The state railway runs eleven component workshops and is tendering for small driverless vehicles that carry parts and totes between work stations. They replace hand trolleys on indoor routes shared with people.

1. 150 vehicles a year for four years, at a price below €15,000 each.
2. A flat deck, no higher than 300 mm, carries 150 kg, including a 600 × 400 mm tote. Loads are set down by hand and are not always centred.
3. Speed 0.8 m/s; 10 hours on a charge in mixed running.
4. The empty vehicle weighs no more than 50 kg.
5. No wider than 600 mm, no taller than 2.0 m; turns on the spot within a 1.15 m circle.
6. Fully loaded, it climbs ramps of 1 in 16 and crosses floor joints and sills of 8 mm, also from a standstill.
7. Loaded, it stops from full speed within 0.5 m, on those ramps too, and holds there without power. A stop button is in reach from every side. It will be assessed to ISO 3691-4.
8. One person can push it by a handle, with or without power. The handle takes 300 N and the highest point a 100 N knock without damage.
9. A standing person reads and works a touch screen. It mounts on the VESA 75 × 75 pattern, so that we can buy replacements elsewhere.
10. It detects people, table edges and objects on the floor ahead.
11. It charges at our docks: two contacts 80 mm apart, 86 mm above the floor, 29 V DC.
12. Liquid spilled on the deck stays out of the electrics, and no cable hangs outside.
13. Our fitters change the battery in ten minutes with hand tools.
14. We expect a maker with machining, sheet metal, welding, assembly and electronics test in house, and suppliers for castings, forgings, mouldings, profiles, printed parts, rubber, coatings and circuit boards.

**Design reasoning**

**What 150 kg asks of two small tyres**

The payload is three times the permitted vehicle weight, so I start with grip. My running total of the pieces comes to about 56 kg, and I reckon with 207 kg loaded, which leaves one in hand. The 1 in 16 ramp pulls back with 207 × 9.81 × 0.0624 = 127 N. Rolling at 2% adds 41 N. With 170 mm tyres that is 168 × 0.085 / 2 = 7.1 N m a wheel. At 0.8 m/s the wheels turn at 90 rpm.

Two drive wheels at mid-length and a caster near each corner let the vehicle turn on the spot. Six wheels on a rigid frame lose contact on a poor floor. Sprung drive wheels are the usual cure, but the springs must give the loaded grip when the deck is empty. Pressing the tyres down with 445 N would leave about 100 N of the empty weight on four casters, under a tall mast. I let the load do the pressing instead. On each side a rocker carries the drive wheel at one end and the rear caster at the other. The frame stands on the rockers' shaft and on the two front casters.

The shaft lies 245 mm behind the axle. With the casters trailing by 20 mm, each tyre takes 112/357 = 31% of what its pivot carries. A centred payload adds 1,471.5 × 314/532 × 112/357 = 272 N to the tyres. With an estimated 173 N when empty, that makes 445 N, or 356 N of grip at a friction of 0.8. Just after a reversal the casters point the other way and the share falls to 72/317 = 23%. Rockers to the front casters would press as well, but the mast would then stand 129 mm outside the pivot line, and its weight would help to tip the frame forward.

The price is paid at the tail. The deck overhangs the shaft by 146 mm, and the frame's weight holds the nose down with about 117 N m. So 117 / (9.81 × 0.146) = 82 kg on the very rear edge lifts the front casters. Polyurethane buffers then stop the tilt at 2.5°.

**Motor, brake and rocker outside the frame walls**

Geared motors of this torque are about 150 mm long. Two end to end need 300 mm, and the frame walls leave 256 mm, which I want for battery and driver. Direct-drive hub motors sit inside the tyres. They are rated at 8.5 N m with a 25 N m peak. Swivelling four loaded casters from rest takes an estimated 46 N m of yaw, or 8.8 N m a wheel for a moment, so the peak covers it. Crowned caster treads keep that figure down.

A flat spring-applied brake of 18 N m stands between rocker and wheel. The pair gives 2 × 18 / 0.085 = 424 N, more than the grip, so the tyres set the stopping distance. Each brake has a latching lever in the wheel arch for pushing without power. With power, a button beside one grip lifts both.

The axle is 42CrMo4. About 300 N at the tyre's middle, 54 mm outside the rocker, bends the flatted and bored 15 mm shank with 16 N m. At a section modulus of 258 mm³ that is 63 MPa, which leaves room for shocks. Two 6003 bearings, 48 mm apart, carry it easily. The rocker shaft is the same steel, ground to 20 mm for bronze bushes. Even with frame and payload hanging on it alone, 940 N a side, 23.4 mm outside the shaft's holder, gives 28 MPa. The rockers are milled from 6061, 31 mm thick, because one piece has to hold axle, brake, bushes and caster foot in line. Casters are bought at 100 kg each; a full tote set crosswise against the front rail puts about 57 kg on each front one.

**A box of sheet under a cast deck**

A welded tube frame would need a jig and a plate at every mounting point. I use laser-cut S235: a flat 2.28 mm floor pan, 1.9 mm side walls and bulkheads, and 4.76 mm plate where the front casters and the rockers' stops load it, with tabs that locate the main uprights before welding. The walls' top flanges carry the deck directly. Flat bars on edge back the safety bumpers at the corners.

A 10 mm deck plate would weigh 9.7 kg and still need a cable channel and bosses. I cast the deck in A356 with a 4.5 mm skin and 4 mm ribs. A sand pattern suits 150 a year. The deck measures 494 × 728 mm with its top at 260 mm. The mast stands on a tongue ahead of it, so a tote also fits lengthwise between two rails. These are 12.7 mm square bars, 610 mm apart and screwed on from below.

The price aim decides the skin. Injection moulds for two body covers half a metre wide would be spread over only 150 sets a year, so the covers are vacuum-formed ABS, trimmed on a router. The small housings are printed in PA12 without tools. Mast and pole are 6063 extrusions with screw ports in the section, which saves welded flanges. A milled adapter joins them and clamps the handlebar.

A 300 N push at 1,016 mm puts 227 N m into the mast's foot. Over 18.7 cm³ that is 12 MPa. The four M8 screws matter more: the outer pair sees about 2.3 kN each, with 18.5 mm of thread engaged. On one grip, the same push bends the handlebar to about 71 MPa at its screw holes.

**Eyes, cables and the way in**

Two lidars hang in the gap under the deck at opposite corners, and a third tops the pole. Two cameras in the nose look up for table edges, and one under the screen looks down at the floor ahead. Stators, magnet rings, brakes, battery, servo driver, safety controller, computers and sensors are bought.

The mast's cables run in a channel under the tongue and up inside the profiles. The hub cables leave through the hollow axles and hang in a free arch for the rockers' swing. Each cover's leads end in a connector that mates as the cover slides home.

Assembly goes upward: welded frame, casters, shaft, rockers with motors, electronics, then the deck with its finished mast, and the covers from the ends. The battery comes last, through a 200 × 366 mm hatch. To change it, a fitter undoes six hatch screws and two strap screws and pulls the pack's plugs. Driver, contactor and safety controller lie under the electronics tray; reaching them means lifting off deck and mast.

**Against the tender**

- Volume and price: not costed. Formed covers, printed housings, a sand-cast deck and bought motor parts serve the price; the safety scanners work against it.
- Deck height and tote: met, 260 mm, or 273 mm over the rails, with 610 mm between them.
- Payload: when centred, met on the casters, which see less than 57 of their 100 kg; whether deck and hatch bear it has to be worked out. Missed at the rear edge, where 82 kg lifts the nose. With 150 kg more than about 110 mm ahead of the axle, grip for turning runs out. The rails, 610 mm apart about the deck's middle, keep a tote's centre within 105 mm of it, so at most 78 mm ahead of the axle. They don't hold a shorter load so far back: less than 336 mm long and set against the front rail, 150 kg still stands beyond the 110 mm, a miss. Guards must keep loads off the strips behind the rear rail and ahead of the front one, and a removable cross stop must hold short ones nearer the middle.
- Speed: met, 0.8 m/s at 90 rpm, nose first; tail first the controller must hold it to 0.4 m/s. Endurance: to be tested. A LiFePO4 pack of this size holds 768 Wh, which at 77 W is 10 hours with nothing in hand, and the safety scanners' draw comes on top. Strap and hatch leave the battery no room to grow, so it has denser lithium-ion cells, seven in series, and holds 1,260 Wh. Between the docks' 29 V and the driver's 24 V I reckon with 80% of that: 1,008 Wh over 10 hours is 101 W, which leaves 24 W for the scanners.
- Mass: missed, about 56 kg against 50. The frame's 14 kg of steel must become aluminium, its strength worked out anew. At equal thickness that saves about 9 kg, but scanners and rollers take some back, so deck and rockers must get lighter too.
- Width and height: met, 530 mm over the bumpers and 1,303 mm. Turning circle: met, about 1.0 m, set by the screen's lower edge.
- Ramp: met on torque, 7.1 of 8.5 N m; grip to be tested.
- Sills: 8 mm to be tested rolling. Missed from a standstill, where I expect 2 to 3 mm. Larger casters won't fit, so I ask the railway: may it back off and take a run?
- Stopping: to be tested. I calculate 0.19 m on the level and 0.29 m downhill, plus the brakes' delay. A full tote crosswise against the mast would leave 238 N of grip: 66 / (238 − 127) = 0.60 m downhill, a miss. The front rail keeps the tote back, and there it's 0.42 m, which leaves the brakes 0.1 s to close. But 150 kg only 268 mm long, set against that rail, has its centre 144 mm ahead of the axle, as the tote at the mast would, and still takes 0.60 m downhill, a miss that the cross stop must cure. Tail first, with the casters turned about, the tyres get 1,471.5 × 249/572 × 72/317 = 145 N from that tote and at most 173 N from the vehicle: 66 / (0.8 × 318 − 127) = 0.52 m from full speed, a miss, so the controller must hold it to 0.4 m/s in reverse. That leaves 207 × 0.4² / 2 = 17 J, and 17 / 127 = 0.13 m. Holding: met on brake torque, 424 N against 127 N. Grip, 356 N on a dry floor with a centred load, falls as the load moves toward the nose and is to be tested.
- Stop buttons: reach to be tested. The one on the mast is 812 mm up, but those front left and rear right are only 142 mm above the floor. If stooping to them proves too slow, higher ones must be added. ISO 3691-4: to be tested. The lidars are outside the safety chain, so contact force at the 11 mm bumpers needs measuring. They can't absorb a 0.19 m stop, so safety-rated scanners near the floor must halt the vehicle before contact. Room for them is still to be found: the casters sweep the corners, and the charging pads take the middle of the tail.
- Pushing by hand: to be tested. Handle and mast strength: to be tested; the stresses worked out are low, but the deck's cast tongue under the mast isn't among them and has to be calculated. And 123 N on the handle toward the tail, or 95 N at the top, lifts the empty vehicle's front casters. Whether it stays upright at 100 N toward nose or tail, and unharmed at 300 N and 100 N, is to be tested. Sideways, 100 N on a lidar at 1.791 m would topple it: 179 N m against 56 × 9.81 × 0.265 = 146 N m at best. So the pole ends just above the screen, and the knock gives 100 × 1.303 = 130 N m. At the 50 kg it has to weigh, the stance gives no more than that, 50 × 9.81 × 0.265 = 130 N m, so sideways it's still missed. And 300 N on the handle toward nose or tail topples it: 300 × 1.016 = 305 N m against at most 56 × 9.81 × 0.37 = 203 N m. Rollers all round, under bumpers set further out, must widen the stance to 580 mm. Sideways that gives 50 × 9.81 × 0.29 = 142 N m against 130, too close to go untested; the handle's height has to be worked out.
- Screen: met, VESA 75, centred about 1.1 m up.
- Detection: to be tested. In reverse, objects lower than the lidars' plane are found only by the bumper, so the safety scanners must look astern too.
- Dock: met, pads 80 mm apart at 86 mm; 29 V gives each of the seven cells 4.14 V, under its limit of 4.2 V.
- Spills: to be tested. The hatch has a gasket; the six deck screws seal only under their heads, and the rails are bedded in liquid gasket over their screw holes. Cables: met, none outside.
- Battery change: to be timed.

**Too tall for its stance**

The lighter frame, deck and rockers, the safety scanners, the rollers under wider bumpers, the handle's new height, the guards and cross stop for loads and the speed limit in reverse aren't in the model that follows. All hold up its release: frame, deck and rockers for the weight, the others for people's safety.

design.py (build123d, millimetres) builds the pieces and their assembly, and ends with product, the parts list, where each made piece names the folder of its shop programs. Part 1 of 4:

FILE: design.py
"""Factory delivery robot: two braked hub motors on rockers, four casters, a flat deck and a mast with a screen.

The nose points to -y and the robot's left is +x. The origin is on the floor between the drive wheels.
"""
import functools
import math

from build123d import *


# Stock sheet
THIN_T, FRAME_T, FLOOR_T, PAD_T, PLATE_T = 1.52, 1.9, 2.28, 3.04, 4.76

# Fasteners, by thread size
PITCH = {3: 0.5, 4: 0.7, 5: 0.8, 6: 1, 8: 1.25}
TAP_DRILL = {3: 2.5, 4: 3.3, 5: 4.2, 6: 5, 8: 6.8}
CLEAR = {2.2: 2.6, 2.9: 3.4, 3: 3.4, 4: 4.5, 5: 5.5, 6: 6.6, 8: 9}
PILOT = {2.2: 1.7, 2.9: 2.3}
CAP_HEAD = {3: (5.5, 2.5), 4: (7, 3), 5: (8.5, 4), 6: (10, 5), 8: (13, 6)}  # ISO 4762: head, key
BUTTON_HEAD = {3: (5.7, 1.65, 2), 4: (7.6, 2.2, 2.5), 5: (9.5, 2.75, 3), 6: (10.5, 3.3, 4), 8: (14, 4.4, 5)}  # ISO 7380: head, height, key
CLINCH = {4: (5.4, 7.9, 2), 5: (6.4, 8.7, 2), 6: (8.7, 11, 4)}  # shank, body, height
LOCK_NUT = {4: (7, 3.2, 5), 6: (10, 5.2, 7)}  # ISO 10511: across flats, hexagon, height
SUNK_HEAD = 2.24  # ISO 10642: the head is so many diameters across
INSERT_D, INSERT_L, STANDOFF_D, STANDOFF_L = {3: 4, 4: 5}, 6, 4.2, 8

# Covers; their sizes along y count from the middle of the body
BODY_L, BODY_W, BODY_Y = 835, 508, 15
CORNER, CORNER_R = 85, 35
SKIRT_Z, BROW_Z, LEDGE_Z = 42, 127, 197
SLOPE, CREST_R, EDGE_R = 21, 60, 6
COVER_T = 2.5
COVER_DRAFT = 1  # the skirts lean in to leave the forming tool
ARCH = 96
ARCH_TOP_Z, ARCH_FLAT, ARCH_LOW_Z = 177, 43, 146
TRIM_X, TRIM_ROOT_X, TRIM_SCREW = 252, 176, (184, 75)
BUMPER_H, BUMPER_OUT, BUMPER_GAP = 14, 11, 3
BUMPER_LEAD, LEAD_HOLE = (-190, 51), 5
BLOCK_W, BLOCK_H, BLOCK_L, BLOCK_HOLE = 30, 16, 15, 9  # glued inside the skirts
BLOCK_YS, BLOCK_X, BLOCK_SCREW_HOLE = (-155, -225), 60, 5  # the wide holes let a cover be set to its gaps
STOP_Z, FRONT_STOP_Y, REAR_STOP_Y = 142, -261, -285
CUP_D, CUP_RIM, CUP_DEEP, CUP_HOLE = 54.6, 60, 20, 55  # a palm can press the head home, and fingers reach in beside it to twist it
STOP_HOLE, STOP_PANEL, STOP_TRAVEL, STOP_DEEP, STOP_HEAD_D = 16.2, 2, 4, 34, 30
PANEL_Z, PANEL_HOLE = 86, 19.5  # charging pads, main switch and socket at the tail
SWITCH_X, SOCKET_X, SWITCH_DEEP, SWITCH_TRAVEL = 124, -95, 30, 2.5
PAD_X, PAD_L, PAD_H, HOLDER_L, HOLDER_H, HOLDER_T = 40, 56, 24, 156, 38, 6
PAD_NUT_H, LUG_T, LUG_L, LUG_D = 3.2, 0.8, 18.3, 4.9  # a ring terminal lies between two nuts on each pad's stud
DRAWER_W, DRAWER_H, DRAWER_Z, DRAWER_HOLES = 64, 16, 56, 80  # a drawer connector mates as each cover slides home
HOOD_L, RECEPTACLE_L, DRAWER_GAP, DRAWER_EAR_T, DRAWER_NOSE, DRAWER_PINS = 42, 30, 1, 3, (42, 10, 10), (54, 4, 14)
CLIP_Z, CLIP_BUNDLE = 108, 8  # holds a cover's leads clear of the caster

# Nose: fascia, lights and camera pod
FASCIA_T, FASCIA_EDGE, FASCIA_L = 2, 7, 184
LIGHT_AT, LIGHT_TURN, LIGHT_L, LIGHT_W, LIGHT_T = (187, 59), 47, 126, 20, 5
LIGHT_SLOT, LIGHT_POSTS, LIGHT_POST_L = (114, 15.5), 102, 7
LIGHT_BOARD, LIGHT_HOLE, BOARD_T, BOARD_R, BOARD_HOLE = (112, 12), 2.4, 1.6, 3, 3.2
POD_W, POD_TIP, POD_V, POD_NOSE_R, POD_CORNER_R, POD_T = 244, -424, 29, 60, 30, 3
POD_ROWS = ((136, 26), (165, 0), (186, 7))  # height, inset
WINDOW_AT, WINDOW_L, WINDOW_H = 84, 76, 12
POD_SCREWS, POD_LEAD, POD_LEAD_D = ((-28, 80), (28, 80)), (0, 76), 30
CAMERA_L, CAMERA_H, CAMERA_T, LENS_XS = 61, 16, 11, (-26, 3, 26)
CAMERA_TAPS, CAMERA_TAP, CAMERA_GAP, CAMERA_SOCKET = 45, 5, 0.3, (9, 4, 4)  # two M3 threads and a USB socket in its back
LEDGE_T, LEDGE_OPENING, CHEEK_W = 1.2, (61, 9), 8  # behind each window
CHEEK_PITCH, CAMERA_BACK = CAMERA_L + 2 * CAMERA_GAP + CHEEK_W, LEDGE_T + CAMERA_GAP + CAMERA_T

# Neck and deck
NECK_W, NECK_L, NECK_Y, NECK_CORNER, NECK_LOW_Z, NECK_GAP = 390, 646, 25, (52, 35), 155, 1
NECK_OPENING, NECK_SCREW_X, NECK_BOSS_D = (270, 600), 152, 11
VENT_Y, VENT_Z, VENT_D, VENT_PITCH, VENT_GRID = -136, 215, 2.8, 5, (10, 5)
DECK_W, DECK_L, DECK_Y, DECK_CORNER, DECK_R = 494, 728, 27, 33, 6
DECK_Z, DECK_H = 260, 25
DECK_SKIN, DECK_RIM, RIB_T, DECK_DRAFT, POCKET_DRAFT, DECK_STOCK = 4.5, 6, 4, 1, 2, 2.5  # ribs underneath
RAIL_X, DECK_SCREW_YS, MODULE_YS, BOSS_D = 114, (-240, 15, 270), (-135, 165), 20
BEAM_WS, CROSS_BEAM_W = (22, 15, 6), 10  # under the mast's tongue: at the rim and at the first two cross ribs
HATCH_Y, HATCH_WINDOW, HATCH_L, HATCH_R, HATCH_DEEP = 67, (200, 366), 406, 9, 5  # over battery, fuse and boards
HATCH_END_SCREWS, HATCH_EAR_X, HATCH_EAR_R, HATCH_GAP = (140, 392), 111, 8, 0.5
HATCH_WELL, HATCH_LIP_T, EAR_PAD_D = (202, 378), 11, 22  # under its lip the window is cast wider, to keep the frame thin
UPSTAND_W, GROOVE_W, GROOVE_DEEP = 2, 4.5, 2  # the hatch bears on an upstand round the window, and a gasket lies in a groove outside it
GASKET_W, GASKET_T = 4, 3  # closed-cell EPDM, squeezed by a third
HATCH_SEAT = (HATCH_WINDOW[0] + 2 * (UPSTAND_W + GROOVE_W), HATCH_L)
DECK_BORE, FOOT_BORE, DECK_LOOM_D, MODULE_TAP, SMALL_TAP = (11, 6.5), (14, 8.5), 30, 12, 9  # counterbores, cable way and thread depths
TONGUE_RIM, TONGUE_BLEND, TONGUE_CHAMFER, CHANNEL_W = 2, 22, 9, 70
CABLE_LID_W, CABLE_LID_YS, CABLE_LID_SCREW = 92, (-396, -299), (40, -335)
TOTE_ROOM, TOTE_RAIL_L, TOTE_RAIL_W, TOTE_RAIL_SCREW_X, TOTE_RAIL_TAP = 610, 310, 12.7, 140, 7  # square bars keep a tote near the deck's middle
LIDAR_AT, LIDAR_BASE, LIDAR_BASE_T, LIDAR_HOLES = (205, -299), 54, 5, 42
LIDAR_D, LIDAR_WAIST, LIDAR_TOP_D, LIDAR_H = 48, 23, 43, 36
LIDAR_BOSS_D, LIDAR_LEAD, GROMMET_HOLE, LIDAR_SOCKET = 10, 56, 12, (10, 5, 4)

# Frame; its sizes along y count from the middle of the body
FLOOR_Z, FLOOR_GAP = 47, 3.5  # the pan's edge runs 1 inside the skirts all round, behind the bumpers
WHEEL_NOTCH, CASTER_WELL_D = (132, 89), 128
BACKING_H, BACKING_T, BACKING_LEG_X, BACKING_END_X, BACKING_R = 19.05, 3, 91.5, 232, 9  # a flat bar on edge backs each corner; the covers' blocks pass its end
TAB_L, TAB_PLAY, WALL_TAB_YS, CROSS_TAB_X = 20, 0.25, (-220, -130, 130, 230), 60  # tabs in the pan's slots set the frame for welding
WALL_X, WALL_TOP_Y, WALL_END_Y, WALL_FLANGE, WALL_KNEE_Z = 130, 280, 355, 28, 165
WALL_WINDOWS = ((0, 124, 100, 124), (-160, 148, 130, 126), (187, 167, 84, 86))  # y, z, length, height
SHELF_Y, SHELF_END_Y, SHELF_W = 245, 360, 410
BULKHEAD_Y, BULKHEAD_TOP_Z, BULKHEAD_WINDOW = 270, 224, (228, 88)
REAR_BULKHEAD_Y, REAR_WINDOW, WELD_LAND = 263, (212, 133), 3
JAW_Y, JAW_XS, JAW_TOP_Z, JAW_ROOM = 85, (132, 168), 140, (212, 70)  # a cross plate, cut down in the middle to pass under the battery
BRIDGE_XS, BRIDGE_Z, BRIDGE_Y, BRIDGE_FOOT, BRIDGE_SCREWS = (176, 246), 195, 92, 122, ((190, 110), (225, 110))
TIE_YS, TIE_ZS, TIE_HOLE, TIE_HEAD, TIE_T, LOOM_TIE, LEAD_TIE = (73, 130), (168, 203), 4.8, 5, 1.2, 12.5, 3.2
LOOM_CLAMP, LOOM_CLAMP_WALL = (68, 5), 2
BRIDGE_T = THIN_T
FRAME_TOP_Z = DECK_Z - DECK_H
NECK_Z = FRAME_TOP_Z - THIN_T

# Casters
CASTER_AT, CASTER_D, CASTER_W, CASTER_H, CASTER_TRAIL = (165, -322), 75, 54, 96, 20
CASTER_PLATE, CASTER_HOLES, CASTER_PLATE_T = 60, 46, 4
CASTER_CROWN = 2  # a crowned tread scrubs little on the floor as the caster swivels
CASTER_TURNS = (-75, 0, 0, 0)  # front left, front right, rear right, rear left

# Hub motor; lengths along the axle count outward from the tyre's inner face
TYRE_D, TYRE_W, TYRE_X, RIM_D = 170, 50, 196, 136
DISH_D, DISH_FACE_D, DISH_H = 124, 98, 13
LID_T, LID_SPIGOT, LID_BOSS_D, LID_BOSS_L, LID_PCD, WHEEL_TAP = 4, 2.5, 47, 9, 129, 8  # the inside of the motor
LID_SQUARE, LID_SQUARE_R, JACK_ANGLE = 38, 10, 30  # the square turns the brake's disc; three of the lid's screws jack it off
MAGNET_D, MAGNET_BORE, MAGNET_AT, MAGNET_L, POLES = 122, 110, 12, 30, 30
STATOR_D, STATOR_AT, STATOR_L, SLOTS, STATOR_HUB = 109, 14, 26, 27, (20, 34)
BEARING_D, BEARING_OD, BEARING_W, BEARING_ATS, SEAL_OD, SEAL_W = 17, 35, 10, (-1, 47), 30, 7  # 6003
AXLE_END_D, AXLE_FLAT, AXLE_BORE, AXLE_BORE_L, SEAL_LEAD = 15, 6, 8.5, 66, 15  # the seal's lip clears the clamped end, and meets a cone
SEAT_D, SEAT_FLAT, COLLAR_D, LEAD_SLOT, LEAD_SLOT_FLOOR = 21, 9, 25, (8, 3, 21), 2.5
END_PLAY = 0.2  # between the axle's shoulders and the bearings, so that the lid's screws don't preload them
ENCODER_D, ENCODER_BORE, ENCODER_T = 56, 44, 2.5
READER_AT, TERMINAL_AT, PLUG_BLOCK, LEAD_Z = (-24, 6), (-25, -5), (10, 11), 15
AXLE_Z = TYRE_D / 2

# Spring-applied brake between each rocker and its wheel
BRAKE_D, BRAKE_L, BRAKE_BORE, BRAKE_PCD, BRAKE_TAP = 110, 27, 48, 76, 11
DISC_D, DISC_T, DISC_AT, DISC_PLAY = 90, 3.6, 20.7, 0.2
LEVER_BORE, LEVER_AT, LEVER_T, LEVER_PLAY = 98, 14, 2.5, 0.2  # its cam ring lifts the armature without current, and latches
LEVER_R, LEVER_HOME, LEVER_THROW, LEVER_PIN = 95, 52, 15, (8, 75)  # the handle lies in a top corner of the wheel arch

# Rockers. Each links a drive wheel to the caster behind it, so that the tyres' load grows with the payload.
# The frame stands on the front casters and on the rockers' shaft, which lies close ahead of the rear casters' sweep.
PIVOT_Y, PIVOT_Z = 245, 66
DROOP, BUMP = 2.5, 4  # degrees; a tyre sinks 12 below the casters' plane, and rises 20 above it
SHAFT_D, SHAFT_TAP, SHAFT_PLAY, SHAFT_HOLE = 20, 18, 0.2, 20.6
SHAFT_RUN_D = SHAFT_D - 0.03  # f7 in the bushes
MOUNT_D, MOUNT_L, MOUNT_T, MOUNT_HOLES, MOUNT_SET = 34, 20, 8, 48, 14
BUSH_D, BUSH_L, BUSH_FLANGE, BUSH_FLANGE_T = 26, 15, 32, 3
THRUST_WASHER, END_WASHER = (34, 21, 3), (24, 8.4, 2)  # outside, bore, thickness
SHIM = (28, 20, 1)  # picked from 0.1 to 2 thick at assembly, to leave each rocker 0.1 to 0.3 of end float
FOOT_W, FOOT_L, FOOT_R, FOOT_SCREW_Y = 64, 92, 10, 38
ROCKER_T, ROCKER_R, ROCKER_NOSE, LUG_Z, BELLY_Z, TAIL_Z = 31, 5, 41, 112, 38, 126
BEAM_ZS, BOSS_Z = (72, 100), 49
CAP_L, CAP_H, CAP_SCREW_Y, CAP_TAP, CAP_ROOM = 44.45, 12.7, 13, 14, 50
BUFFER_L, BUFFER_T, BUFFER_Y = 25, 6, BODY_Y + JAW_Y + PLATE_T / 2
BUFFER_ZS = (BEAM_ZS[0] - BUFFER_T, BEAM_ZS[1])
REAR_CASTER_Y, FOOT_TOP_Z = BODY_Y - CASTER_AT[1], CASTER_H + PLATE_T
ROCKER_END = REAR_CASTER_Y + FOOT_L / 2
ROCKER_UNDERSIDE = ((-ROCKER_NOSE, 78), (-8, BELLY_Z), (8, BELLY_Z), (55, BEAM_ZS[0]), (PIVOT_Y - 45, BEAM_ZS[0]), (PIVOT_Y - 13, BOSS_Z), (PIVOT_Y + 15, BOSS_Z),
                    (PIVOT_Y + 37, FOOT_TOP_Z), (ROCKER_END, FOOT_TOP_Z))  # y, z
ROCKER_BACK = ((ROCKER_END, 116), (305, TAIL_Z), (270, TAIL_Z), (PIVOT_Y - 20, BEAM_ZS[1]), (60, BEAM_ZS[1]), (ROCKER_NOSE, LUG_Z), (-ROCKER_NOSE, LUG_Z))
TOOLING_HOLES = ((195, 86), (337, 111))  # hold the rocker while its outline is milled
ROCKER_X = WALL_X + THRUST_WASHER[2] + BUSH_FLANGE_T
SHAFT_L = 2 * (ROCKER_X + ROCKER_T + BUSH_FLANGE_T + SHIM[2] + SHAFT_PLAY)
AXLE_END, AXLE_FLAT_TO = ROCKER_X - TYRE_X, ROCKER_X + ROCKER_T - TYRE_X

# Battery and electronics
BATTERY, BATTERY_Y, BATTERY_LIP, BATTERY_GAP = (195, 165, 130), 137, 22, 1
BATTERY_TRAY_Z, BATTERY_LIP_L, HANDLE, HANDLE_X = 83, 120, (10, 110, 28), 80  # the tray spans the jaw plate
FOAM_T, FOAM_SQUEEZED, FOAM_W = 8, 5.5, 10  # presses the pack up against its strap with about 250 N
STRAP_W, STRAP_FOOT = 40, 22
DRIVER, DRIVER_AT, DRIVER_HOLES = (150, 97, 31), (0, -45), (138, 70)
CONTACTOR, FUSE, RESISTOR, TERMINALS, TERMINAL_H = (42, 32, 36), (44, 22, 20), (44, 28, 14), 24, 4
CONTACTOR_AT, RESISTOR_AT, FUSE_Y, UNIT_HOLES = (50, -140), (44, -200), 125, 56
SAFETY, SAFETY_AT, SAFETY_HOLES = (90, 80, 23), (-64, -152), (56, 92)
TRAY_W, TRAY_L, TRAY_Y, TRAY_LIP, PILLARS, PILLAR_L = 196, 256, -100, 12, (172, 234), 80
COMPUTER, COMPUTER_Y, COMPUTER_HOLES = (124, 96, 42), -170, (138, 56)
POWER_BOARD, POWER_AT, POWER_HOLES = (112, 120), (-36, -54), (102, 110)
CONTROL_BOARD, CONTROL_AT, CONTROL_HOLES = (64, 100), (59, -54), (54, 90)
POWER_PLUGS = {"switch": (-35, 51), "battery": (-18, 51), "charge": (2, 51), "dock": (28, 51),
               "right brake": (-49, 44.5), "tail": (-50, 25), "safety": (-49, -9), "contactor": (-50, -40),
               "computer": (-34, -53), "mast stop": (-6.5, -54), "display": (10.5, -54), "release": (24, -54),
               "controller": (50, -34), "nose": (50, -8), "driver": (49, 16), "left brake": (50, 36)}
CONTROL_PLUGS = {"power": (-26, -6), "computer": (0, -44), "driver": (-10, 44), "battery": (6, 44), "lights": (26, -14)}
PLUG_H, CABLE_BEND = 7, 3.6  # a cable bends at so many diameters
BATTERY_Z = BATTERY_TRAY_Z + FOAM_SQUEEZED
STRAP_Z = BATTERY_Z + BATTERY[2]
TRAY_Z = FLOOR_Z + PILLAR_L
BOARD_Z = TRAY_Z + STANDOFF_L

# Mast; sizes above it count from the middle of its top
MAST_W, MAST_D, MAST_R, MAST_T, MAST_Y, MAST_TOP_Z = 120, 60, 24, 2.5, -374, 994
MAST_PORTS, MAST_PORT_D, MAST_TAP = (98, 25), 15, 22
RECESS_Z, RECESS_W, RECESS_H, RECESS_LIP, RECESS_DEEP, MAST_STOP_Z = 767, 67, 158, 3, 15, 812
RECESS_GAP, RECESS_POSTS = 0.4, (-45, 10)  # two posts are screwed to the mast's back wall
POLE_W, POLE_D, POLE_R, POLE_T, POLE_Y, POLE_TOP_Z = 75, 44, 17, 2, 8, 1215  # the head just clears the screen
POLE_PORTS, POLE_PORT_D, POLE_TAP, POLE_EXIT = (56, 26), 9.5, 16, (58, 20)
ADAPTER_FLANGE, ADAPTER_H, RISER_W, RISER_FRONT, RISER_BACK, LUG_GAP, LOOM_D = 10, 42, 82, -38, 32, 63, 24
ADAPTER_BORES = ((10, 6), (14.5, 4.6))  # counterbores of the pole's and the mast's screws
BAR_AT, BAR_D, BAR_T, BAR_BORE, BAR_SCREW_X, BAR_TAP, BAR_SLIT = (-23, 22), 22.225, 3, 22.4, 36, 37, 2.4
GRIP_D, GRIP_BORE, GRIP_FROM, GRIP_TO = 30, 21.6, 69, 242
CONSOLE_T, CONSOLE_GAP, CONSOLE_TOP = 2.5, 0.4, 171
CONSOLE_SCREW, CONSOLE_TAP, SCREEN_LEAD_D = (12, 28), 9, 30
RELEASE_AT = (-32, 62)  # the brakes' release button, behind the screen under the thumb on the right grip
SCREEN_BOSS, PANEL_BOSS, CRADLE_T, CRADLE_REACH = (11, 9), (15.5, 22, 9), 2.5, 13  # inside the console
CONSOLE_BACK = RISER_BACK + CONSOLE_GAP + CONSOLE_T
SLANT, SLANT_AT, PANEL_SPAN, PANEL_SCREWS, EYE_AT = 35, (-42, 8), (-42, 34), (106, 12), -8
SCREEN_TILT, SCREEN_AT = 19, (-54, 116)
SCREEN_W, SCREEN_H, SCREEN_R, SCREEN_T, GLASS_T, SHELL_T = 292, 208, 46, 25, 2, 2.5
VESA = 75  # VESA MIS-D
LCD, DISPLAY_BOARD, DISPLAY_HOLES, SPEAKER_X, SPEAKER_D = (229, 149, 4), (120, 60), (110, 50), 104, 40
BEZEL_T, BEZEL_GAP, BEZEL_SCREWS, BEZEL_SEAT = 3, 0.4, (252, 120), 5.5  # the glass comes off with its bezel
HEAD_W, HEAD_D, HEAD_H, HEAD_SCREW_X = 140, 72, 52, 55
RECESS_OPENING = [size - 2 * (RECESS_LIP - RECESS_GAP) for size in (RECESS_H, RECESS_W)]
MAST_L = MAST_TOP_Z - DECK_Z
POLE_L = POLE_TOP_Z - MAST_TOP_Z - ADAPTER_H

UP = (Align.CENTER, Align.CENTER, Align.MIN)
DOWN = (Align.CENTER, Align.CENTER, Align.MAX)


def sin(angle):
    return math.sin(math.radians(angle))


def cos(angle):
    return math.cos(math.radians(angle))


def tan(angle):
    return math.tan(math.radians(angle))


def grid(size, centre=(0, 0)):
    """The four corners of a hole pattern."""
    return [(centre[0] + i * size[0] / 2, centre[1] + j * size[1] / 2) for j in (-1, 1) for i in (-1, 1)]


def mirrored(half):
    """A whole outline from its half at +x."""
    return [*half, *((-x, y) for x, y in reversed(half) if x)]


def octagon(width, length, cut_x, cut_y):
    x, y = width / 2, length / 2
    return mirrored([(x - cut_x, -y), (x, cut_y - y), (x, y - cut_y), (x - cut_x, y)])


def skirt_lean(z):
    return (z - SKIRT_Z) * tan(COVER_DRAFT)


def side_face(y, z, side=1, inset=0):
    """A spot on a cover's side skirt, facing out."""
    return Plane((side * (BODY_W / 2 - skirt_lean(z) - inset), y, z), (0, side, 0), (side * cos(COVER_DRAFT), 0, sin(COVER_DRAFT)))


def end_face(x, z, inset=0):
    """A spot on a cover's end skirt, facing out."""
    return Plane((x, -BODY_L / 2 + skirt_lean(z) + inset, z), (1, 0, 0), (0, -cos(COVER_DRAFT), sin(COVER_DRAFT)))


def corner_face(z, inset=0):
    """The middle of a cover's corner at +x, facing out."""
    out = Vector(cos(45), -sin(45), 0)
    middle = Vector(BODY_W - CORNER, CORNER - BODY_L, 2 * z) / 2 - out * skirt_lean(z)
    return Plane(middle, (cos(45), sin(45), 0), out * cos(COVER_DRAFT) + Vector(0, 0, sin(COVER_DRAFT))).offset(-inset)


def pod_face(side):
    """The middle of a camera window, facing out."""
    (low, _), (high, inset) = POD_ROWS[1:]
    along, out = Vector(cos(POD_V), side * sin(POD_V), 0), Vector(side * sin(POD_V), -cos(POD_V), 0)
    middle = Vector(0, POD_TIP, (low + high) / 2) + along * side * WINDOW_AT - out * inset / 2
    return Plane(middle, along, out * (high - low) + Vector(0, 0, inset))


def jaw_z(face_z, angle):
    """Where a level face of a rocker, turned by angle, meets the front of the jaw plate."""
    return PIVOT_Z + (face_z - PIVOT_Z) / cos(angle) + (BODY_Y + JAW_Y - PIVOT_Y) * tan(angle)


# Faces and places that several pieces share
BROW = Plane((0, -BODY_L / 2, BROW_Z), (1, 0, 0), (0, -sin(SLOPE), cos(SLOPE)))
SLANT_FACE = Plane((0, *SLANT_AT), (1, 0, 0), (0, sin(SLANT), cos(SLANT)))
SCREEN_FACE = Plane((0, *SCREEN_AT), (1, 0, 0), (0, -cos(SCREEN_TILT), sin(SCREEN_TILT)))
CONSOLE_SCREWS = [Pos(s * CONSOLE_SCREW[0], CONSOLE_BACK, CONSOLE_SCREW[1]) * Rot(-90, 0, 0) for s in (1, -1)]
RELEASE_FACE = Plane((-MAST_W / 2 - CONSOLE_GAP - CONSOLE_T, *RELEASE_AT), (0, 1, 0), (-1, 0, 0))
LIGHTS = [Pos(side * LIGHT_AT[0], LIGHT_AT[1]) * Rot(0, 0, side * LIGHT_TURN) for side in (1, -1)]
LIDARS = [Pos(0, NECK_Y) * Rot(0, 0, turn) * Pos(LIDAR_AT[0], LIDAR_AT[1] - NECK_Y) * Rot(0, 0, 45) for turn in (0, 180)]
BLOCKS = [Pos(s * (BODY_W / 2 - COVER_T - skirt_lean(FLOOR_Z)), y) * Rot(0, 0, s * 90) for s in (1, -1) for y in BLOCK_YS]
PLUG_BLOCK_Y = COVER_T + skirt_lean(FLOOR_Z) - BODY_L / 2
HOOD_Y = PLUG_BLOCK_Y + BLOCK_L
RECEPTACLE_Y = HOOD_Y + HOOD_L + DRAWER_GAP
COVER_SCREWS = [*(block * Pos(0, BLOCK_HOLE) for block in BLOCKS), *(Pos(s * BLOCK_X, PLUG_BLOCK_Y + BLOCK_HOLE) for s in (1, -1))]
ENDS = [Pos(0, BODY_Y) * Rot(0, 0, turn) for turn in (0, 180)]  # front, rear
SIDES = [Rot(0, 0, turn) for turn in (0, 180)]  # left, right
DECK_SCREWS = [(s * RAIL_X, y) for s in (1, -1) for y in DECK_SCREW_YS]
MODULE_HOLES = [(s * RAIL_X, y) for s in (1, -1) for y in MODULE_YS]
NECK_SCREWS = [(s * NECK_SCREW_X, y) for s in (1, -1) for y in DECK_SCREW_YS]
UNDER_DECK_TAPS = [*(tuple((lidar * Pos(p)).position)[:2] for lidar in LIDARS for p in grid((LIDAR_HOLES, LIDAR_HOLES))), *mirrored([CABLE_LID_SCREW]), *NECK_SCREWS]
HATCH_SCREWS = [*grid(HATCH_END_SCREWS), *mirrored([(HATCH_EAR_X, 0)])]  # all lie outside the gasket
HATCH_TAPS = [(x, HATCH_Y + y) for x, y in HATCH_SCREWS]
TOTE_RAIL_YS = [DECK_Y + s * (TOTE_ROOM + TOTE_RAIL_W) / 2 for s in (-1, 1)]  # front, rear
TOTE_RAIL_HOLES = [(s * TOTE_RAIL_SCREW_X, y) for y in TOTE_RAIL_YS for s in (1, -1)]  # through the skin, between the ribs
BACKING_INSET = FLOOR_GAP + BACKING_T / 2
BACKING_Y, BACKING_BEND_X = BACKING_INSET - BODY_L / 2, BODY_W / 2 - CORNER - BACKING_INSET * tan(45 / 2)
BACKING_PATH = [(BACKING_LEG_X, -REAR_BULKHEAD_Y - FRAME_T), (BACKING_LEG_X, BACKING_Y), (BACKING_BEND_X, BACKING_Y),
                (BACKING_END_X, BACKING_Y + BACKING_END_X - BACKING_BEND_X)]
BACKING_RADII = (BACKING_R, CORNER_R - BACKING_INSET)
BRIDGE_HOLES = [(x, s * y) for x, y in BRIDGE_SCREWS for s in (1, -1)]
STRAP_HOLES = [(0, BATTERY_Y + s * (BATTERY[1] / 2 + STRAP_FOOT - 6)) for s in (1, -1)]
UNIT_SCREWS = [*grid(DRIVER_HOLES, DRIVER_AT), *grid(SAFETY_HOLES, SAFETY_AT), *((x + s * UNIT_HOLES / 2, y) for x, y in (CONTACTOR_AT, RESISTOR_AT) for s in (1, -1)),
               *grid((DRAWER_HOLES, -2 * RECEPTACLE_Y - RECEPTACLE_L), (0, BODY_Y))]
BRAKE_TAPS = [(BRAKE_PCD / 2 * cos(angle), BRAKE_PCD / 2 * sin(angle)) for angle in (0, 120, 240)]  # the first lies under the axle
BRAKE_HOLES = [(y, AXLE_Z - x) for x, y in BRAKE_TAPS]
FOOT_SCREWS = [(ROCKER_X + ROCKER_T / 2 - CASTER_AT[0], s * FOOT_SCREW_Y) for s in (1, -1)]
FUSE_STUDS = [(0, FUSE_Y + s * UNIT_HOLES / 2) for s in (1, -1)]
BOARD_HOLES = [*grid(POWER_HOLES, POWER_AT), *grid(CONTROL_HOLES, CONTROL_AT)]


# Features

def blind(d, depth):
    """A flat-bottomed hole down from each current location."""
    Cylinder(d / 2, depth, align=DOWN, mode=Mode.SUBTRACT)


def tapped(d, depth):
    """A blind thread, with its tap drill three pitches deeper."""
    blind(d, depth)
    blind(TAP_DRILL[d], depth + 3 * PITCH[d])


def sunk(d, depth):
    """A countersunk hole for a screw."""
    CounterSinkHole(CLEAR[d] / 2, SUNK_HEAD * d / 2, depth, counter_sink_angle=90)


def half_section(points):
    """The section of a round piece, from (diameter, z) corners."""
    with BuildSketch(Plane.XZ) as section:
        Polygon(*((d / 2, z) for d, z in points), align=None)
    return section.sketch


def ring(outside, bore, height, z=0):
    with BuildPart() as piece:
        revolve(half_section([(bore, z), (outside, z), (outside, z + height), (bore, z + height)]), Axis.Z)
    return piece.part


def hat_section(half_span, height, foot, t):
    """A top-hat strip across y that stands on z = 0: inside span, outside height, and the feet's outer edge."""
    y, low, high = half_span + t / 2, t / 2, height - t / 2
    with BuildSketch(Plane.YZ) as section:
        with BuildLine():
            FilletPolyline(*mirrored([(foot, low), (y, low), (y, high)]), radius=1.5 * t)
        trace(line_width=t)
    return section.sketch


def flange(a, b, t, height, way=1, relief=0, grow=0):
    """A square bend, inside radius t, off the edge a-b of a sheet that lies on z = 0 to the left of it. way: 1 up, -1 down.

    At each end the bend is shorter than the edge by relief, and the leg longer by grow.
    """
    a, b = Vector(*a, t / 2), Vector(*b, t / 2)
    along, length = (b - a).normalized(), (b - a).length
    across = Plane(a, along.cross(Vector(0, 0, 1)), -along)
    with BuildPart() as bent:
        with BuildSketch(across.offset(-relief)):
            with Locations((0, way * 1.5 * t)):
                Circle(2 * t)
                Circle(t, mode=Mode.SUBTRACT)
            with Locations((t, way * t / 2)):
                Rectangle(2 * t, 2 * t, mode=Mode.INTERSECT)
        extrude(amount=2 * relief - length)
        with BuildSketch(across.offset(grow)):
            with Locations((1.5 * t, way * (height + t) / 2)):
                Rectangle(t, height - 2 * t)
        extrude(amount=-length - 2 * grow)
    return bent.part


# Frame

def tabs(*spots):
    """Tabs under an upright sheet, as deep as the pan is thick."""
    with Locations(*((spot, FLOOR_Z - FLOOR_T / 2) for spot in spots)):
        Rectangle(TAB_L, FLOOR_T)


def make_floor_pan():
    with BuildPart() as pan:
        with BuildSketch():
            with Locations((0, BODY_Y)):
                add(body_plan(FLOOR_GAP))
                with GridLocations(2 * CASTER_AT[0], -2 * CASTER_AT[1], 2, 2):
                    Circle(CASTER_WELL_D / 2, mode=Mode.SUBTRACT)
                with Locations(*mirrored([(WALL_X - FRAME_T / 2, y) for y in WALL_TAB_YS])):
                    Rectangle(FRAME_T + TAB_PLAY, TAB_L + TAB_PLAY, mode=Mode.SUBTRACT)
                for y, t in ((JAW_Y, PLATE_T), (REAR_BULKHEAD_Y, FRAME_T)):
                    with Locations(*mirrored([(CROSS_TAB_X, y + t / 2)])):
                        Rectangle(TAB_L + TAB_PLAY, t + TAB_PLAY, mode=Mode.SUBTRACT)
            with GridLocations(BODY_W, 0, 2, 1):
                RectangleRounded(BODY_W - 2 * WHEEL_NOTCH[0], 2 * WHEEL_NOTCH[1], 10, mode=Mode.SUBTRACT)
            for d, spots in ((CLINCH[5][0], [side * Pos(p) for side in SIDES for p in BRIDGE_HOLES]),
                             (CLINCH[4][0], UNIT_SCREWS),
                             (CLEAR[5], grid(PILLARS, (0, TRAY_Y))),
                             (BLOCK_SCREW_HOLE, [e * screw for e in ENDS for screw in COVER_SCREWS])):
                with Locations(*spots):
                    Circle(d / 2, mode=Mode.SUBTRACT)
        extrude(amount=FLOOR_T)
    return pan.part


def make_bumper_rail():
    """Drawn for the front left corner: a strut beside the caster, then along the end skirt and the corner."""
    with BuildPart() as rail:
        with BuildSketch():
            with BuildLine():
                FilletPolyline(*BACKING_PATH, radius=BACKING_RADII)
            trace(line_width=BACKING_T)
        extrude(amount=BACKING_H / 2, both=True)
    return rail.part


def make_left_wall():
    bend_z, tail = FRAME_TOP_Z - 2 * FRAME_T, REAR_BULKHEAD_Y + FRAME_T + WELD_LAND
    with BuildPart() as wall:
        with BuildSketch(Plane.YZ.offset(WALL_X)):
            Polygon((tail, FLOOR_Z), (tail, WALL_KNEE_Z), (WALL_TOP_Y, WALL_KNEE_Z), (WALL_TOP_Y, bend_z), (-WALL_TOP_Y, bend_z),
                    (-WALL_TOP_Y, WALL_KNEE_Z), (-WALL_END_Y, FOOT_TOP_Z + 14), (-WALL_END_Y, FOOT_TOP_Z), (-SHELF_Y, FOOT_TOP_Z), (-SHELF_Y, FLOOR_Z), align=None)
            tabs(*WALL_TAB_YS)
            with Locations((JAW_Y + PLATE_T / 2, FLOOR_Z)):  # it straddles the jaw plate
                Rectangle(PLATE_T + TAB_PLAY, JAW_TOP_Z - FLOOR_Z + TAB_PLAY, align=(Align.CENTER, Align.MIN), mode=Mode.SUBTRACT)
            for y, z, length, height in WALL_WINDOWS:
                with Locations((y, z)):
                    RectangleRounded(length, height, 15, mode=Mode.SUBTRACT)
            with Locations(*((y, z) for y in TIE_YS for z in TIE_ZS)):
                Circle(TIE_HOLE / 2, mode=Mode.SUBTRACT)
            with Locations((PIVOT_Y - BODY_Y, PIVOT_Z)):
                Circle(SHAFT_HOLE / 2, mode=Mode.SUBTRACT)
                with GridLocations(MOUNT_HOLES, 0, 2, 1):
                    Circle(CLEAR[6] / 2, mode=Mode.SUBTRACT)
        extrude(amount=-FRAME_T)
        with Locations(Pos(WALL_X, 0, bend_z) * Rot(0, -90, 0)):
            add(flange((0, -WALL_TOP_Y), (0, WALL_TOP_Y), FRAME_T, WALL_FLANGE))
        with Locations(*((RAIL_X, y - BODY_Y, FRAME_TOP_Z) for y in DECK_SCREW_YS)):
            blind(CLINCH[6][0], FRAME_T)
    return wall.part


def make_right_wall():
    with BuildPart() as wall:
        add(make_left_wall())
        mirror(about=Plane.YZ, mode=Mode.REPLACE)
    return wall.part


def make_caster_shelf():
    x, root = SHELF_W / 2, -SHELF_Y - 2 * PLATE_T
    with BuildPart() as shelf:
        with BuildSketch() as plan:
            Polygon(*mirrored([(x, -SHELF_END_Y), (x, root)]), align=None)
            fillet(plan.vertices().group_by(Axis.Y)[0], 10)
            with Locations(*(p for s in (1, -1) for p in grid((CASTER_HOLES, CASTER_HOLES), (s * CASTER_AT[0], CASTER_AT[1])))):
                Circle(6 / 2, mode=Mode.SUBTRACT)  # for clinch studs
            with Locations((0, CASTER_AT[1] + 4)):
                SlotOverall(170, 44, mode=Mode.SUBTRACT)
        extrude(amount=PLATE_T)
        add(flange((x, root), (-x, root), PLATE_T, CASTER_H + PLATE_T - FLOOR_Z, way=-1))
    return shelf.part


def bulkhead_crown():
    """The top of a bulkhead at +x; its ear props the wall's flange."""
    x, z, tip = WALL_X - FRAME_T, FRAME_TOP_Z - FRAME_T, WALL_X - WALL_FLANGE
    return [(x, z - 3), (x - 3, z), (tip, z), (tip - z + BULKHEAD_TOP_Z, BULKHEAD_TOP_Z)]


def make_bulkhead():
    with BuildPart() as bulkhead:
        with BuildSketch():
            Polygon(*mirrored([(WALL_X - FRAME_T, FOOT_TOP_Z), *bulkhead_crown()]), align=None)
            with Locations((0, (FOOT_TOP_Z + BULKHEAD_TOP_Z) / 2)):
                RectangleRounded(*BULKHEAD_WINDOW, 12, mode=Mode.SUBTRACT)
        extrude(amount=FRAME_T)
    return bulkhead.part


def make_rear_bulkhead():
    with BuildPart() as bulkhead:
        with BuildSketch():
            Polygon(*mirrored([(WALL_X - FRAME_T, FLOOR_Z), *bulkhead_crown()]), align=None)
            tabs(CROSS_TAB_X, -CROSS_TAB_X)
            with Locations((0, (FLOOR_Z + BULKHEAD_TOP_Z) / 2)):
                RectangleRounded(*REAR_WINDOW, 20, mode=Mode.SUBTRACT)
        extrude(amount=FRAME_T)
    return bulkhead.part


def make_jaw_plate():
    """A cross member through both walls; its jaws end the rockers' swing."""
    (root, tip), (width, floor) = JAW_XS, JAW_ROOM
    low, high = jaw_z(BUFFER_ZS[0], DROOP), jaw_z(BUFFER_ZS[1] + BUFFER_T, -BUMP)
    with BuildPart() as plate:
        with BuildSketch():
            Polygon(*mirrored([(tip, FLOOR_Z), (tip, JAW_TOP_Z)]), align=None)
            tabs(CROSS_TAB_X, -CROSS_TAB_X)
            with Locations((0, JAW_TOP_Z)):
                RectangleRounded(width, 2 * (JAW_TOP_Z - floor), 6, mode=Mode.SUBTRACT)
            with Locations(*mirrored([(tip, (low + high) / 2)])):
                RectangleRounded(2 * (tip - root), high - low, 4, mode=Mode.SUBTRACT)
        extrude(amount=PLATE_T)
    return plate.part


def make_bridge():
    with BuildPart() as bridge:
        section = hat_section(BRIDGE_Y, BRIDGE_Z - FLOOR_Z, BRIDGE_FOOT, BRIDGE_T)
        extrude(section.moved(Pos(BRIDGE_XS[0], 0)), BRIDGE_XS[1] - BRIDGE_XS[0], dir=(1, 0, 0))
        for d, spots in ((CLEAR[5], BRIDGE_HOLES), (CLINCH[4][0], [(TRIM_SCREW[0], s * TRIM_SCREW[1]) for s in (1, -1)])):
            with Locations(*spots):
                Hole(d / 2)
    return bridge.part


def make_battery_tray():
    x, y = BATTERY[0] / 2 + BATTERY_GAP - FRAME_T, BATTERY[1] / 2 - 5
    with BuildPart() as tray:
        with BuildSketch():
            Rectangle(2 * x, 2 * y)
            RectangleRounded(STRAP_W, BATTERY[1] + 2 * (BATTERY_GAP + STRAP_FOOT + 2), 4)  # tabs for the strap
            with Locations(*((u, v - BATTERY_Y) for u, v in STRAP_HOLES)):
                Circle(CLINCH[5][0] / 2, mode=Mode.SUBTRACT)
        extrude(amount=FRAME_T)
        with PolarLocations(0, 2):
            add(flange((x, -BATTERY_LIP_L / 2), (x, BATTERY_LIP_L / 2), FRAME_T, BATTERY_LIP))
            for start, end in ((x, STRAP_W / 2 + 3), (-STRAP_W / 2 - 3, -x)):
                add(flange((start, y), (end, y), FRAME_T, BATTERY_TRAY_Z - FLOOR_Z, way=-1))
    return tray.part


def make_battery_pad():
    width, length = BATTERY[0] - 10, BATTERY[1] - 14
    with BuildPart() as pad:
        with BuildSketch():
            RectangleRounded(width, length, 8)
            RectangleRounded(width - 2 * FOAM_W, length - 2 * FOAM_W, 8, mode=Mode.SUBTRACT)
        extrude(amount=FOAM_T)
    return pad.part


def make_battery_strap():
    half = BATTERY[1] / 2 + BATTERY_GAP
    with BuildPart() as strap:
        extrude(hat_section(half, STRAP_Z + FRAME_T - BATTERY_TRAY_Z, half + STRAP_FOOT, FRAME_T), STRAP_W / 2, both=True)
        for d, spots in ((CLEAR[5], STRAP_HOLES), (4, FUSE_STUDS)):
            with Locations(*((x, y - BATTERY_Y) for x, y in spots)):
                Hole(d / 2)
    return strap.part


def make_electronics_tray():
    x, y = TRAY_W / 2 - 2 * FRAME_T, TRAY_L / 2
    with BuildPart() as tray:
        with BuildSketch():
            Rectangle(2 * x, 2 * y)
            for d, spots in ((CLEAR[5], grid(PILLARS, (0, TRAY_Y))), (CLINCH[4][0], grid(COMPUTER_HOLES, (0, COMPUTER_Y))), (STANDOFF_D, BOARD_HOLES)):
                with Locations(*((u, v - TRAY_Y) for u, v in spots)):
                    Circle(d / 2, mode=Mode.SUBTRACT)
        extrude(amount=FRAME_T)
        with PolarLocations(0, 2):
            add(flange((x, -y), (x, y), FRAME_T, TRAY_LIP, way=-1))
    return tray.part


# Rockers

def rocker_outline():
    """Seen from the left: x runs to the tail, and y is the height above the floor."""
    with BuildSketch() as outline:
        Polygon(*ROCKER_UNDERSIDE, *ROCKER_BACK, align=None)
        with Locations((0, AXLE_Z)):
            Rectangle(CAP_ROOM, LUG_Z, align=(Align.CENTER, Align.MIN), mode=Mode.SUBTRACT)
        fillet(outline.vertices(), ROCKER_R)
    return outline.sketch


def make_rocker():
    with BuildPart() as rocker:
        extrude(rocker_outline(), ROCKER_T)
        with Locations((0, AXLE_Z)):
            Hole(AXLE_END_D / 2)
        with Locations(*BRAKE_HOLES, *TOOLING_HOLES):
            Hole(CLEAR[5] / 2)
        with Locations(Pos(PIVOT_Y, PIVOT_Z) * Rot(180, 0, 0), Pos(PIVOT_Y, PIVOT_Z, ROCKER_T)):
            CounterSinkHole(BUSH_D / 2, BUSH_D / 2 + 0.5, counter_sink_angle=90)
        with Locations(*(Pos(s * CAP_SCREW_Y, AXLE_Z, ROCKER_T / 2) * Rot(-90, 0, 0) for s in (1, -1))):
            tapped(6, CAP_TAP)
        with Locations(*(Pos(REAR_CASTER_Y + y, FOOT_TOP_Z, ROCKER_T / 2) * Rot(90, 0, 0) for _, y in FOOT_SCREWS)):
            blind(6, TAIL_Z - FOOT_TOP_Z)
    return rocker.part


def make_axle_cap():
    """It bears on the axle's flat alone, which takes the motor's torque."""
    with BuildPart() as cap:
        Box(ROCKER_T, CAP_L, CAP_H, align=UP)
        with GridLocations(0, 2 * CAP_SCREW_Y, 1, 2):
            Hole(CLEAR[6] / 2)
    return cap.part


def make_caster_foot():
    with BuildPart() as foot:
        with BuildSketch():
            RectangleRounded(FOOT_W, FOOT_L, FOOT_R)
            with GridLocations(CASTER_HOLES, CASTER_HOLES, 2, 2):
                Circle(6 / 2, mode=Mode.SUBTRACT)  # for clinch studs
            with Locations(*FOOT_SCREWS):
                Circle(CLEAR[6] / 2, mode=Mode.SUBTRACT)
        extrude(amount=PLATE_T)
    return foot.part


def make_rocker_shaft():
    with BuildPart() as shaft:
        Cylinder(SHAFT_RUN_D / 2, SHAFT_L, align=UP)
        chamfer(shaft.edges().filter_by(GeomType.CIRCLE), 0.5)
        with Locations(Rot(180, 0, 0), Pos(0, 0, SHAFT_L)):
            tapped(8, SHAFT_TAP)
    return shaft.part


def make_shaft_mount():
    with BuildPart() as mount:
        with BuildSketch():
            Circle(MOUNT_D / 2)
            with GridLocations(MOUNT_HOLES, 0, 2, 1):
                Circle(7)
            make_hull()
        extrude(amount=MOUNT_T)
        Cylinder(MOUNT_D / 2, MOUNT_L, align=UP)
        Hole(SHAFT_D / 2)
        with GridLocations(MOUNT_HOLES, 0, 2, 1):
            Hole(6 / 2)
        with Locations(Pos(0, MOUNT_D / 2, MOUNT_SET) * Rot(-90, 0, 0)):
            blind(6, MOUNT_D / 2)
    return mount.part


def make_pivot_bush():
    with BuildPart() as bush:
        revolve(half_section([(SHAFT_D, BUSH_FLANGE_T), (BUSH_FLANGE, BUSH_FLANGE_T), (BUSH_FLANGE, 0), (BUSH_D, 0),
                              (BUSH_D, BUSH_FLANGE_T - BUSH_L), (SHAFT_D, BUSH_FLANGE_T - BUSH_L)]), Axis.Z)
    return bush.part


def make_buffer():
    with BuildPart() as buffer:
        Box(BUFFER_L, BUFFER_L, BUFFER_T, align=UP)
    return buffer.part


def make_brake():
    """Magnet, springs, armature and the lever's switch stand as one, drawn released; the back is at z = 0."""
    low, high = DISC_AT - DISC_PLAY, DISC_AT + DISC_T + DISC_PLAY
    with BuildPart() as brake:
        revolve(half_section([(BRAKE_BORE, 0), (BRAKE_D, 0), (BRAKE_D, BRAKE_L), (BRAKE_BORE, BRAKE_L), (BRAKE_BORE, high),
                              (DISC_D + 4, high), (DISC_D + 4, low), (BRAKE_BORE, low)]), Axis.Z)
        add(ring(BRAKE_D, LEVER_BORE - LEVER_PLAY, LEVER_T + LEVER_PLAY, LEVER_AT - LEVER_PLAY / 2), mode=Mode.SUBTRACT)
        with Locations(*(Pos(p) * Rot(180, 0, 0) for p in BRAKE_TAPS)):
            blind(5, BRAKE_TAP)
        sockets({"coil": BRAKE_PORT})
    return brake.part

def make_brake_lever():
    """The handle runs out over the tyre; it is pushed down to roll the robot without power."""
    (d, reach), arm = LEVER_PIN, Rot(0, 0, 90 + LEVER_HOME)
    with BuildPart() as lever:
        with BuildSketch(Plane.XY.offset(LEVER_AT)):
            Circle(BRAKE_D / 2)
            with Locations(arm * Pos(LEVER_R / 2, 0)):
                SlotCenterToCenter(LEVER_R, d + 4)
            Circle(LEVER_BORE / 2, mode=Mode.SUBTRACT)
        extrude(amount=LEVER_T)
        with Locations(arm * Pos(LEVER_R, 0, LEVER_AT)):
            Cylinder(d / 2, reach - LEVER_AT, align=UP)
        fillet(lever.edges().group_by(Axis.Z)[-1], 2)
    return lever.part


def make_brake_disc():
    with BuildPart() as disc:
        with BuildSketch(Plane.XY.offset(DISC_AT)):
            Circle(DISC_D / 2)
            RectangleRounded(LID_SQUARE + DISC_PLAY, LID_SQUARE + DISC_PLAY, LID_SQUARE_R, mode=Mode.SUBTRACT)
        extrude(amount=DISC_T)
    return disc.part


# Hub motor

JOURNAL, STATOR_SEAT, BEARING_SEAT = BEARING_D - 0.01, SEAT_D + 0.04, BEARING_OD - 0.02  # g6, s6, N7: only the rings that turn are tight
AXLE_SHANK = AXLE_END_D - 0.02
AXLE_OUTLINE = [(AXLE_SHANK - 1, AXLE_END), (AXLE_SHANK, AXLE_END + 0.5), (AXLE_SHANK, AXLE_FLAT_TO), (JOURNAL, AXLE_FLAT_TO + (JOURNAL - AXLE_SHANK) / 2 / tan(SEAL_LEAD)),
                (JOURNAL, BEARING_ATS[0] + BEARING_W), (SEAT_D - 1, BEARING_ATS[0] + BEARING_W),
                (STATOR_SEAT, BEARING_ATS[0] + BEARING_W + 0.5), (STATOR_SEAT, STATOR_HUB[1]), (COLLAR_D, STATOR_HUB[1]), (COLLAR_D, BEARING_ATS[1] - 2),
                (SEAT_D, BEARING_ATS[1] - 2), (SEAT_D, BEARING_ATS[1] - END_PLAY), (JOURNAL, BEARING_ATS[1] - END_PLAY),
                (JOURNAL, BEARING_ATS[1] + BEARING_W - 0.5), (JOURNAL - 1, BEARING_ATS[1] + BEARING_W)]
SHELL_OUTLINE = [(RIM_D - 1, LID_T), (RIM_D, LID_T + 0.5), (RIM_D, TYRE_W), (DISH_D, TYRE_W), (DISH_FACE_D, TYRE_W + DISH_H)]
SHELL_INSIDE = [(MAGNET_D + 1.1, LID_T), (MAGNET_D + 0.1, LID_T + 0.5), (MAGNET_D + 0.1, MAGNET_AT + MAGNET_L), (MAGNET_D - 5, MAGNET_AT + MAGNET_L),
                (MAGNET_D - 5, BEARING_ATS[1] - 1), (BEARING_OD + 1, BEARING_ATS[1] - 1), (BEARING_SEAT, BEARING_ATS[1] - 0.5),
                (BEARING_SEAT, BEARING_ATS[1] + BEARING_W), (SEAL_OD, BEARING_ATS[1] + BEARING_W), (SEAL_OD, BEARING_ATS[1] + BEARING_W + 2)]
LID_BACK = [(LID_BOSS_D, -LID_BOSS_L), (LID_BOSS_D, 0), (RIM_D - 1, 0)]
LID_FRONT = [(ENCODER_BORE - 0.1, LID_T + LID_SPIGOT + ENCODER_T), (ENCODER_BORE - 0.1, LID_T + LID_SPIGOT), (MAGNET_D - 0.95, LID_T + LID_SPIGOT),
             (MAGNET_D + 0.05, LID_T + LID_SPIGOT - 0.5), (MAGNET_D + 0.05, LID_T), (RIM_D - 1, LID_T)]
LID_BORE = [(BEARING_OD + 1, BEARING_ATS[0] + BEARING_W), (BEARING_SEAT, BEARING_ATS[0] + BEARING_W - 0.5), (BEARING_SEAT, BEARING_ATS[0]),
            (SEAL_OD, BEARING_ATS[0]), (SEAL_OD, 0.7 - LID_BOSS_L), (SEAL_OD + 0.5, -LID_BOSS_L)]


def make_axle():
    width, start, end = LEAD_SLOT
    cable_way = [(0, AXLE_END + AXLE_BORE_L + AXLE_BORE / 2 * tan(20)), (AXLE_BORE, AXLE_END + AXLE_BORE_L), (AXLE_BORE, AXLE_END + 0.5), (AXLE_BORE + 0.6, AXLE_END)]
    with BuildPart() as axle:
        revolve(half_section([*cable_way, *AXLE_OUTLINE, (0, AXLE_OUTLINE[-1][1])]), Axis.Z)
        with Locations((-AXLE_FLAT - 2.5, 0, AXLE_END)):  # the flat for the cap, which its end stops against
            Box(5, COLLAR_D, AXLE_FLAT_TO - AXLE_END, align=UP, mode=Mode.SUBTRACT)
        with Locations((-SEAT_FLAT - 2.5, 0, 0)):  # the flat that takes the stator's torque
            Box(5, COLLAR_D, STATOR_HUB[1], align=UP, mode=Mode.SUBTRACT)
        with BuildSketch(Plane.YZ.offset(LEAD_SLOT_FLOOR)):  # the motor's cables leave the bore here
            with Locations((0, (start + end) / 2)):
                SlotOverall(end - start, width, rotation=90)
        extrude(amount=-COLLAR_D, mode=Mode.SUBTRACT)
    return axle.part


def make_wheel_shell():
    with BuildPart() as shell:
        revolve(half_section([*SHELL_OUTLINE, (0, SHELL_OUTLINE[-1][1]), (0, SHELL_INSIDE[-1][1]), *reversed(SHELL_INSIDE)]), Axis.Z)
        with Locations(Pos(0, 0, LID_T) * Rot(180, 0, 0)):
            with PolarLocations(LID_PCD / 2, 6):
                tapped(3, WHEEL_TAP)
    return shell.part


def make_wheel_lid():
    with BuildPart() as lid:
        revolve(half_section([*LID_BACK, *reversed(LID_FRONT), *LID_BORE]), Axis.Z)
        with BuildSketch():
            Circle(LID_BOSS_D / 2 + 1)
            RectangleRounded(LID_SQUARE, LID_SQUARE, LID_SQUARE_R, mode=Mode.SUBTRACT)
        extrude(amount=-LID_BOSS_L, mode=Mode.SUBTRACT)
        chamfer(lid.faces().sort_by(Axis.Z)[0].outer_wire().edges(), 0.5)
        with PolarLocations(LID_PCD / 2, 6):
            Hole(CLEAR[3] / 2)
        with PolarLocations(LID_PCD / 2, 3, JACK_ANGLE):
            Hole(3 / 2)
    return lid.part


def make_tyre():
    with BuildPart() as tyre:
        add(ring(TYRE_D, RIM_D + 0.1, TYRE_W))
        fillet([e for e in tyre.edges().filter_by(GeomType.CIRCLE) if e.radius > RIM_D / 2 + 1], 5)
    return tyre.part


def make_stator():
    yoke = 36
    with BuildPart() as stator:
        with BuildSketch(Plane.XY.offset(STATOR_AT)):
            Circle(STATOR_D / 2)
            Circle(yoke - 4, mode=Mode.SUBTRACT)
            with PolarLocations(STATOR_D / 2, SLOTS, start_angle=180 / SLOTS):
                Rectangle(2 * (STATOR_D / 2 - yoke), 2, mode=Mode.SUBTRACT)
        extrude(amount=STATOR_L)
        with Locations((0, 0, STATOR_AT + STATOR_L / 2)):
            with PolarLocations(yoke + 8.5, SLOTS):
                Box(13, 6, STATOR_L + 8)  # coils
            Cylinder(yoke - 3, 5)
        with Locations((0, 0, STATOR_HUB[0])):
            Cylinder(17, STATOR_HUB[1] - STATOR_HUB[0], align=UP)
        with Locations((*TERMINAL_AT, STATOR_AT + STATOR_L / 2)):
            Box(*PLUG_BLOCK, STATOR_L / 2 + 2, align=DOWN)  # terminals of the phases and the Hall sensors
        with Locations((0, 0, STATOR_AT)):  # Hall sensors at every third slot, 120 electrical degrees apart
            with PolarLocations(STATOR_D / 2 - 2, 3, 180 - 3 * 360 / SLOTS, 9 * 360 / SLOTS):
                Box(3, 4, 3, align=DOWN)
        with BuildSketch():
            Circle(SEAT_D / 2)
            with Locations((-SEAT_FLAT - 2.5, 0)):
                Rectangle(5, SEAT_D, mode=Mode.SUBTRACT)
        extrude(amount=TYRE_W, mode=Mode.SUBTRACT)
    return stator.part


def make_magnet_ring():
    with BuildPart() as rotor:
        with BuildSketch(Plane.XY.offset(MAGNET_AT)):
            Circle(MAGNET_D / 2)
            Circle(MAGNET_BORE / 2, mode=Mode.SUBTRACT)
            with PolarLocations(MAGNET_BORE / 2, POLES):
                Rectangle(6, 2, mode=Mode.SUBTRACT)  # gaps between the magnets
        extrude(amount=MAGNET_L)
    return rotor.part


def make_bearing_inner():
    return ring(22.8, BEARING_D, BEARING_W)


def make_bearing_outer():
    return ring(BEARING_OD, 23.2, BEARING_W)


def make_shaft_seal():
    with BuildPart() as seal:
        revolve(half_section([(BEARING_D + 2, 0), (SEAL_OD, 0), (SEAL_OD, SEAL_W), (SEAL_OD - 3, SEAL_W), (SEAL_OD - 3, 1.5),
                              (BEARING_D + 4, 1.5), (BEARING_D + 4, SEAL_W - 1), (JOURNAL, SEAL_W - 1), (JOURNAL, SEAL_W - 2)]), Axis.Z)  # the lip as it sits on the journal
    return seal.part


def make_encoder_ring():
    return ring(ENCODER_D, ENCODER_BORE, ENCODER_T, LID_T + LID_SPIGOT)


def make_encoder_reader():
    """It plugs onto the Hall sensors' terminals, so that one cable serves both."""
    face, web = LID_T + LID_SPIGOT + ENCODER_T + 0.8, STATOR_AT + STATOR_L / 2 - 2.5
    with BuildPart() as reader:
        with Locations((*READER_AT, face)):
            Box(*PLUG_BLOCK, web - face, align=UP)
    return reader.part


# Casters; the swivel is the z axis, and the plate's top is at z = 0

def make_caster_plate():
    with BuildPart() as plate:
        with BuildSketch():
            RectangleRounded(CASTER_PLATE, CASTER_PLATE, 6)
            with GridLocations(CASTER_HOLES, CASTER_HOLES, 2, 2):
                Circle(CLEAR[6] / 2, mode=Mode.SUBTRACT)
        extrude(amount=-CASTER_PLATE_T)
        revolve(half_section([(0, -CASTER_PLATE_T), (50, -CASTER_PLATE_T), (50, -11), (12, -11), (12, -19), (0, -19)]), Axis.Z)  # race and king pin
    return plate.part


def make_caster_fork():
    axle = CASTER_D / 2 - CASTER_H
    with BuildPart() as fork:
        with BuildSketch(Plane.YZ):
            with Locations((0, -18)):
                Rectangle(44, 4)
            with Locations((CASTER_TRAIL, axle)):
                Circle(14)
            make_hull()
        extrude(amount=4, both=True)
        with Locations((0, 0, -11.05)):
            Cylinder(25, 7, align=DOWN)
            blind(12.1, 8.1)
        with Locations(Pos(0, CASTER_TRAIL, axle) * Rot(0, 90, 0)):
            Hole(10.1 / 2)
    return fork.part


def make_caster_wheels():
    """Both wheels on their axle, along z."""
    half, d = CASTER_W / 2, CASTER_D  # each wheel has its own bearing; here they turn as one
    inner, outer, shoulder = 5, half - 2, d - 2 * CASTER_CROWN
    with BuildPart() as wheels:
        revolve(half_section([(0, 0), (10, 0), (10, 4.1), (22, 4.1), (22, inner), (shoulder, inner), (shoulder, outer), (d - 18, outer),
                              (d - 18, half - 4), (d - 22, half - 4), (d - 30, half), (0, half)]), Axis.Z)
        with BuildSketch(Plane.XZ):
            with BuildLine():
                tread = SagittaArc((shoulder / 2, outer), (shoulder / 2, inner), CASTER_CROWN)
                Line(tread @ 1, tread @ 0)
            make_face()
        revolve(axis=Axis.Z)
        mirror(about=Plane.XY)
    return wheels.part
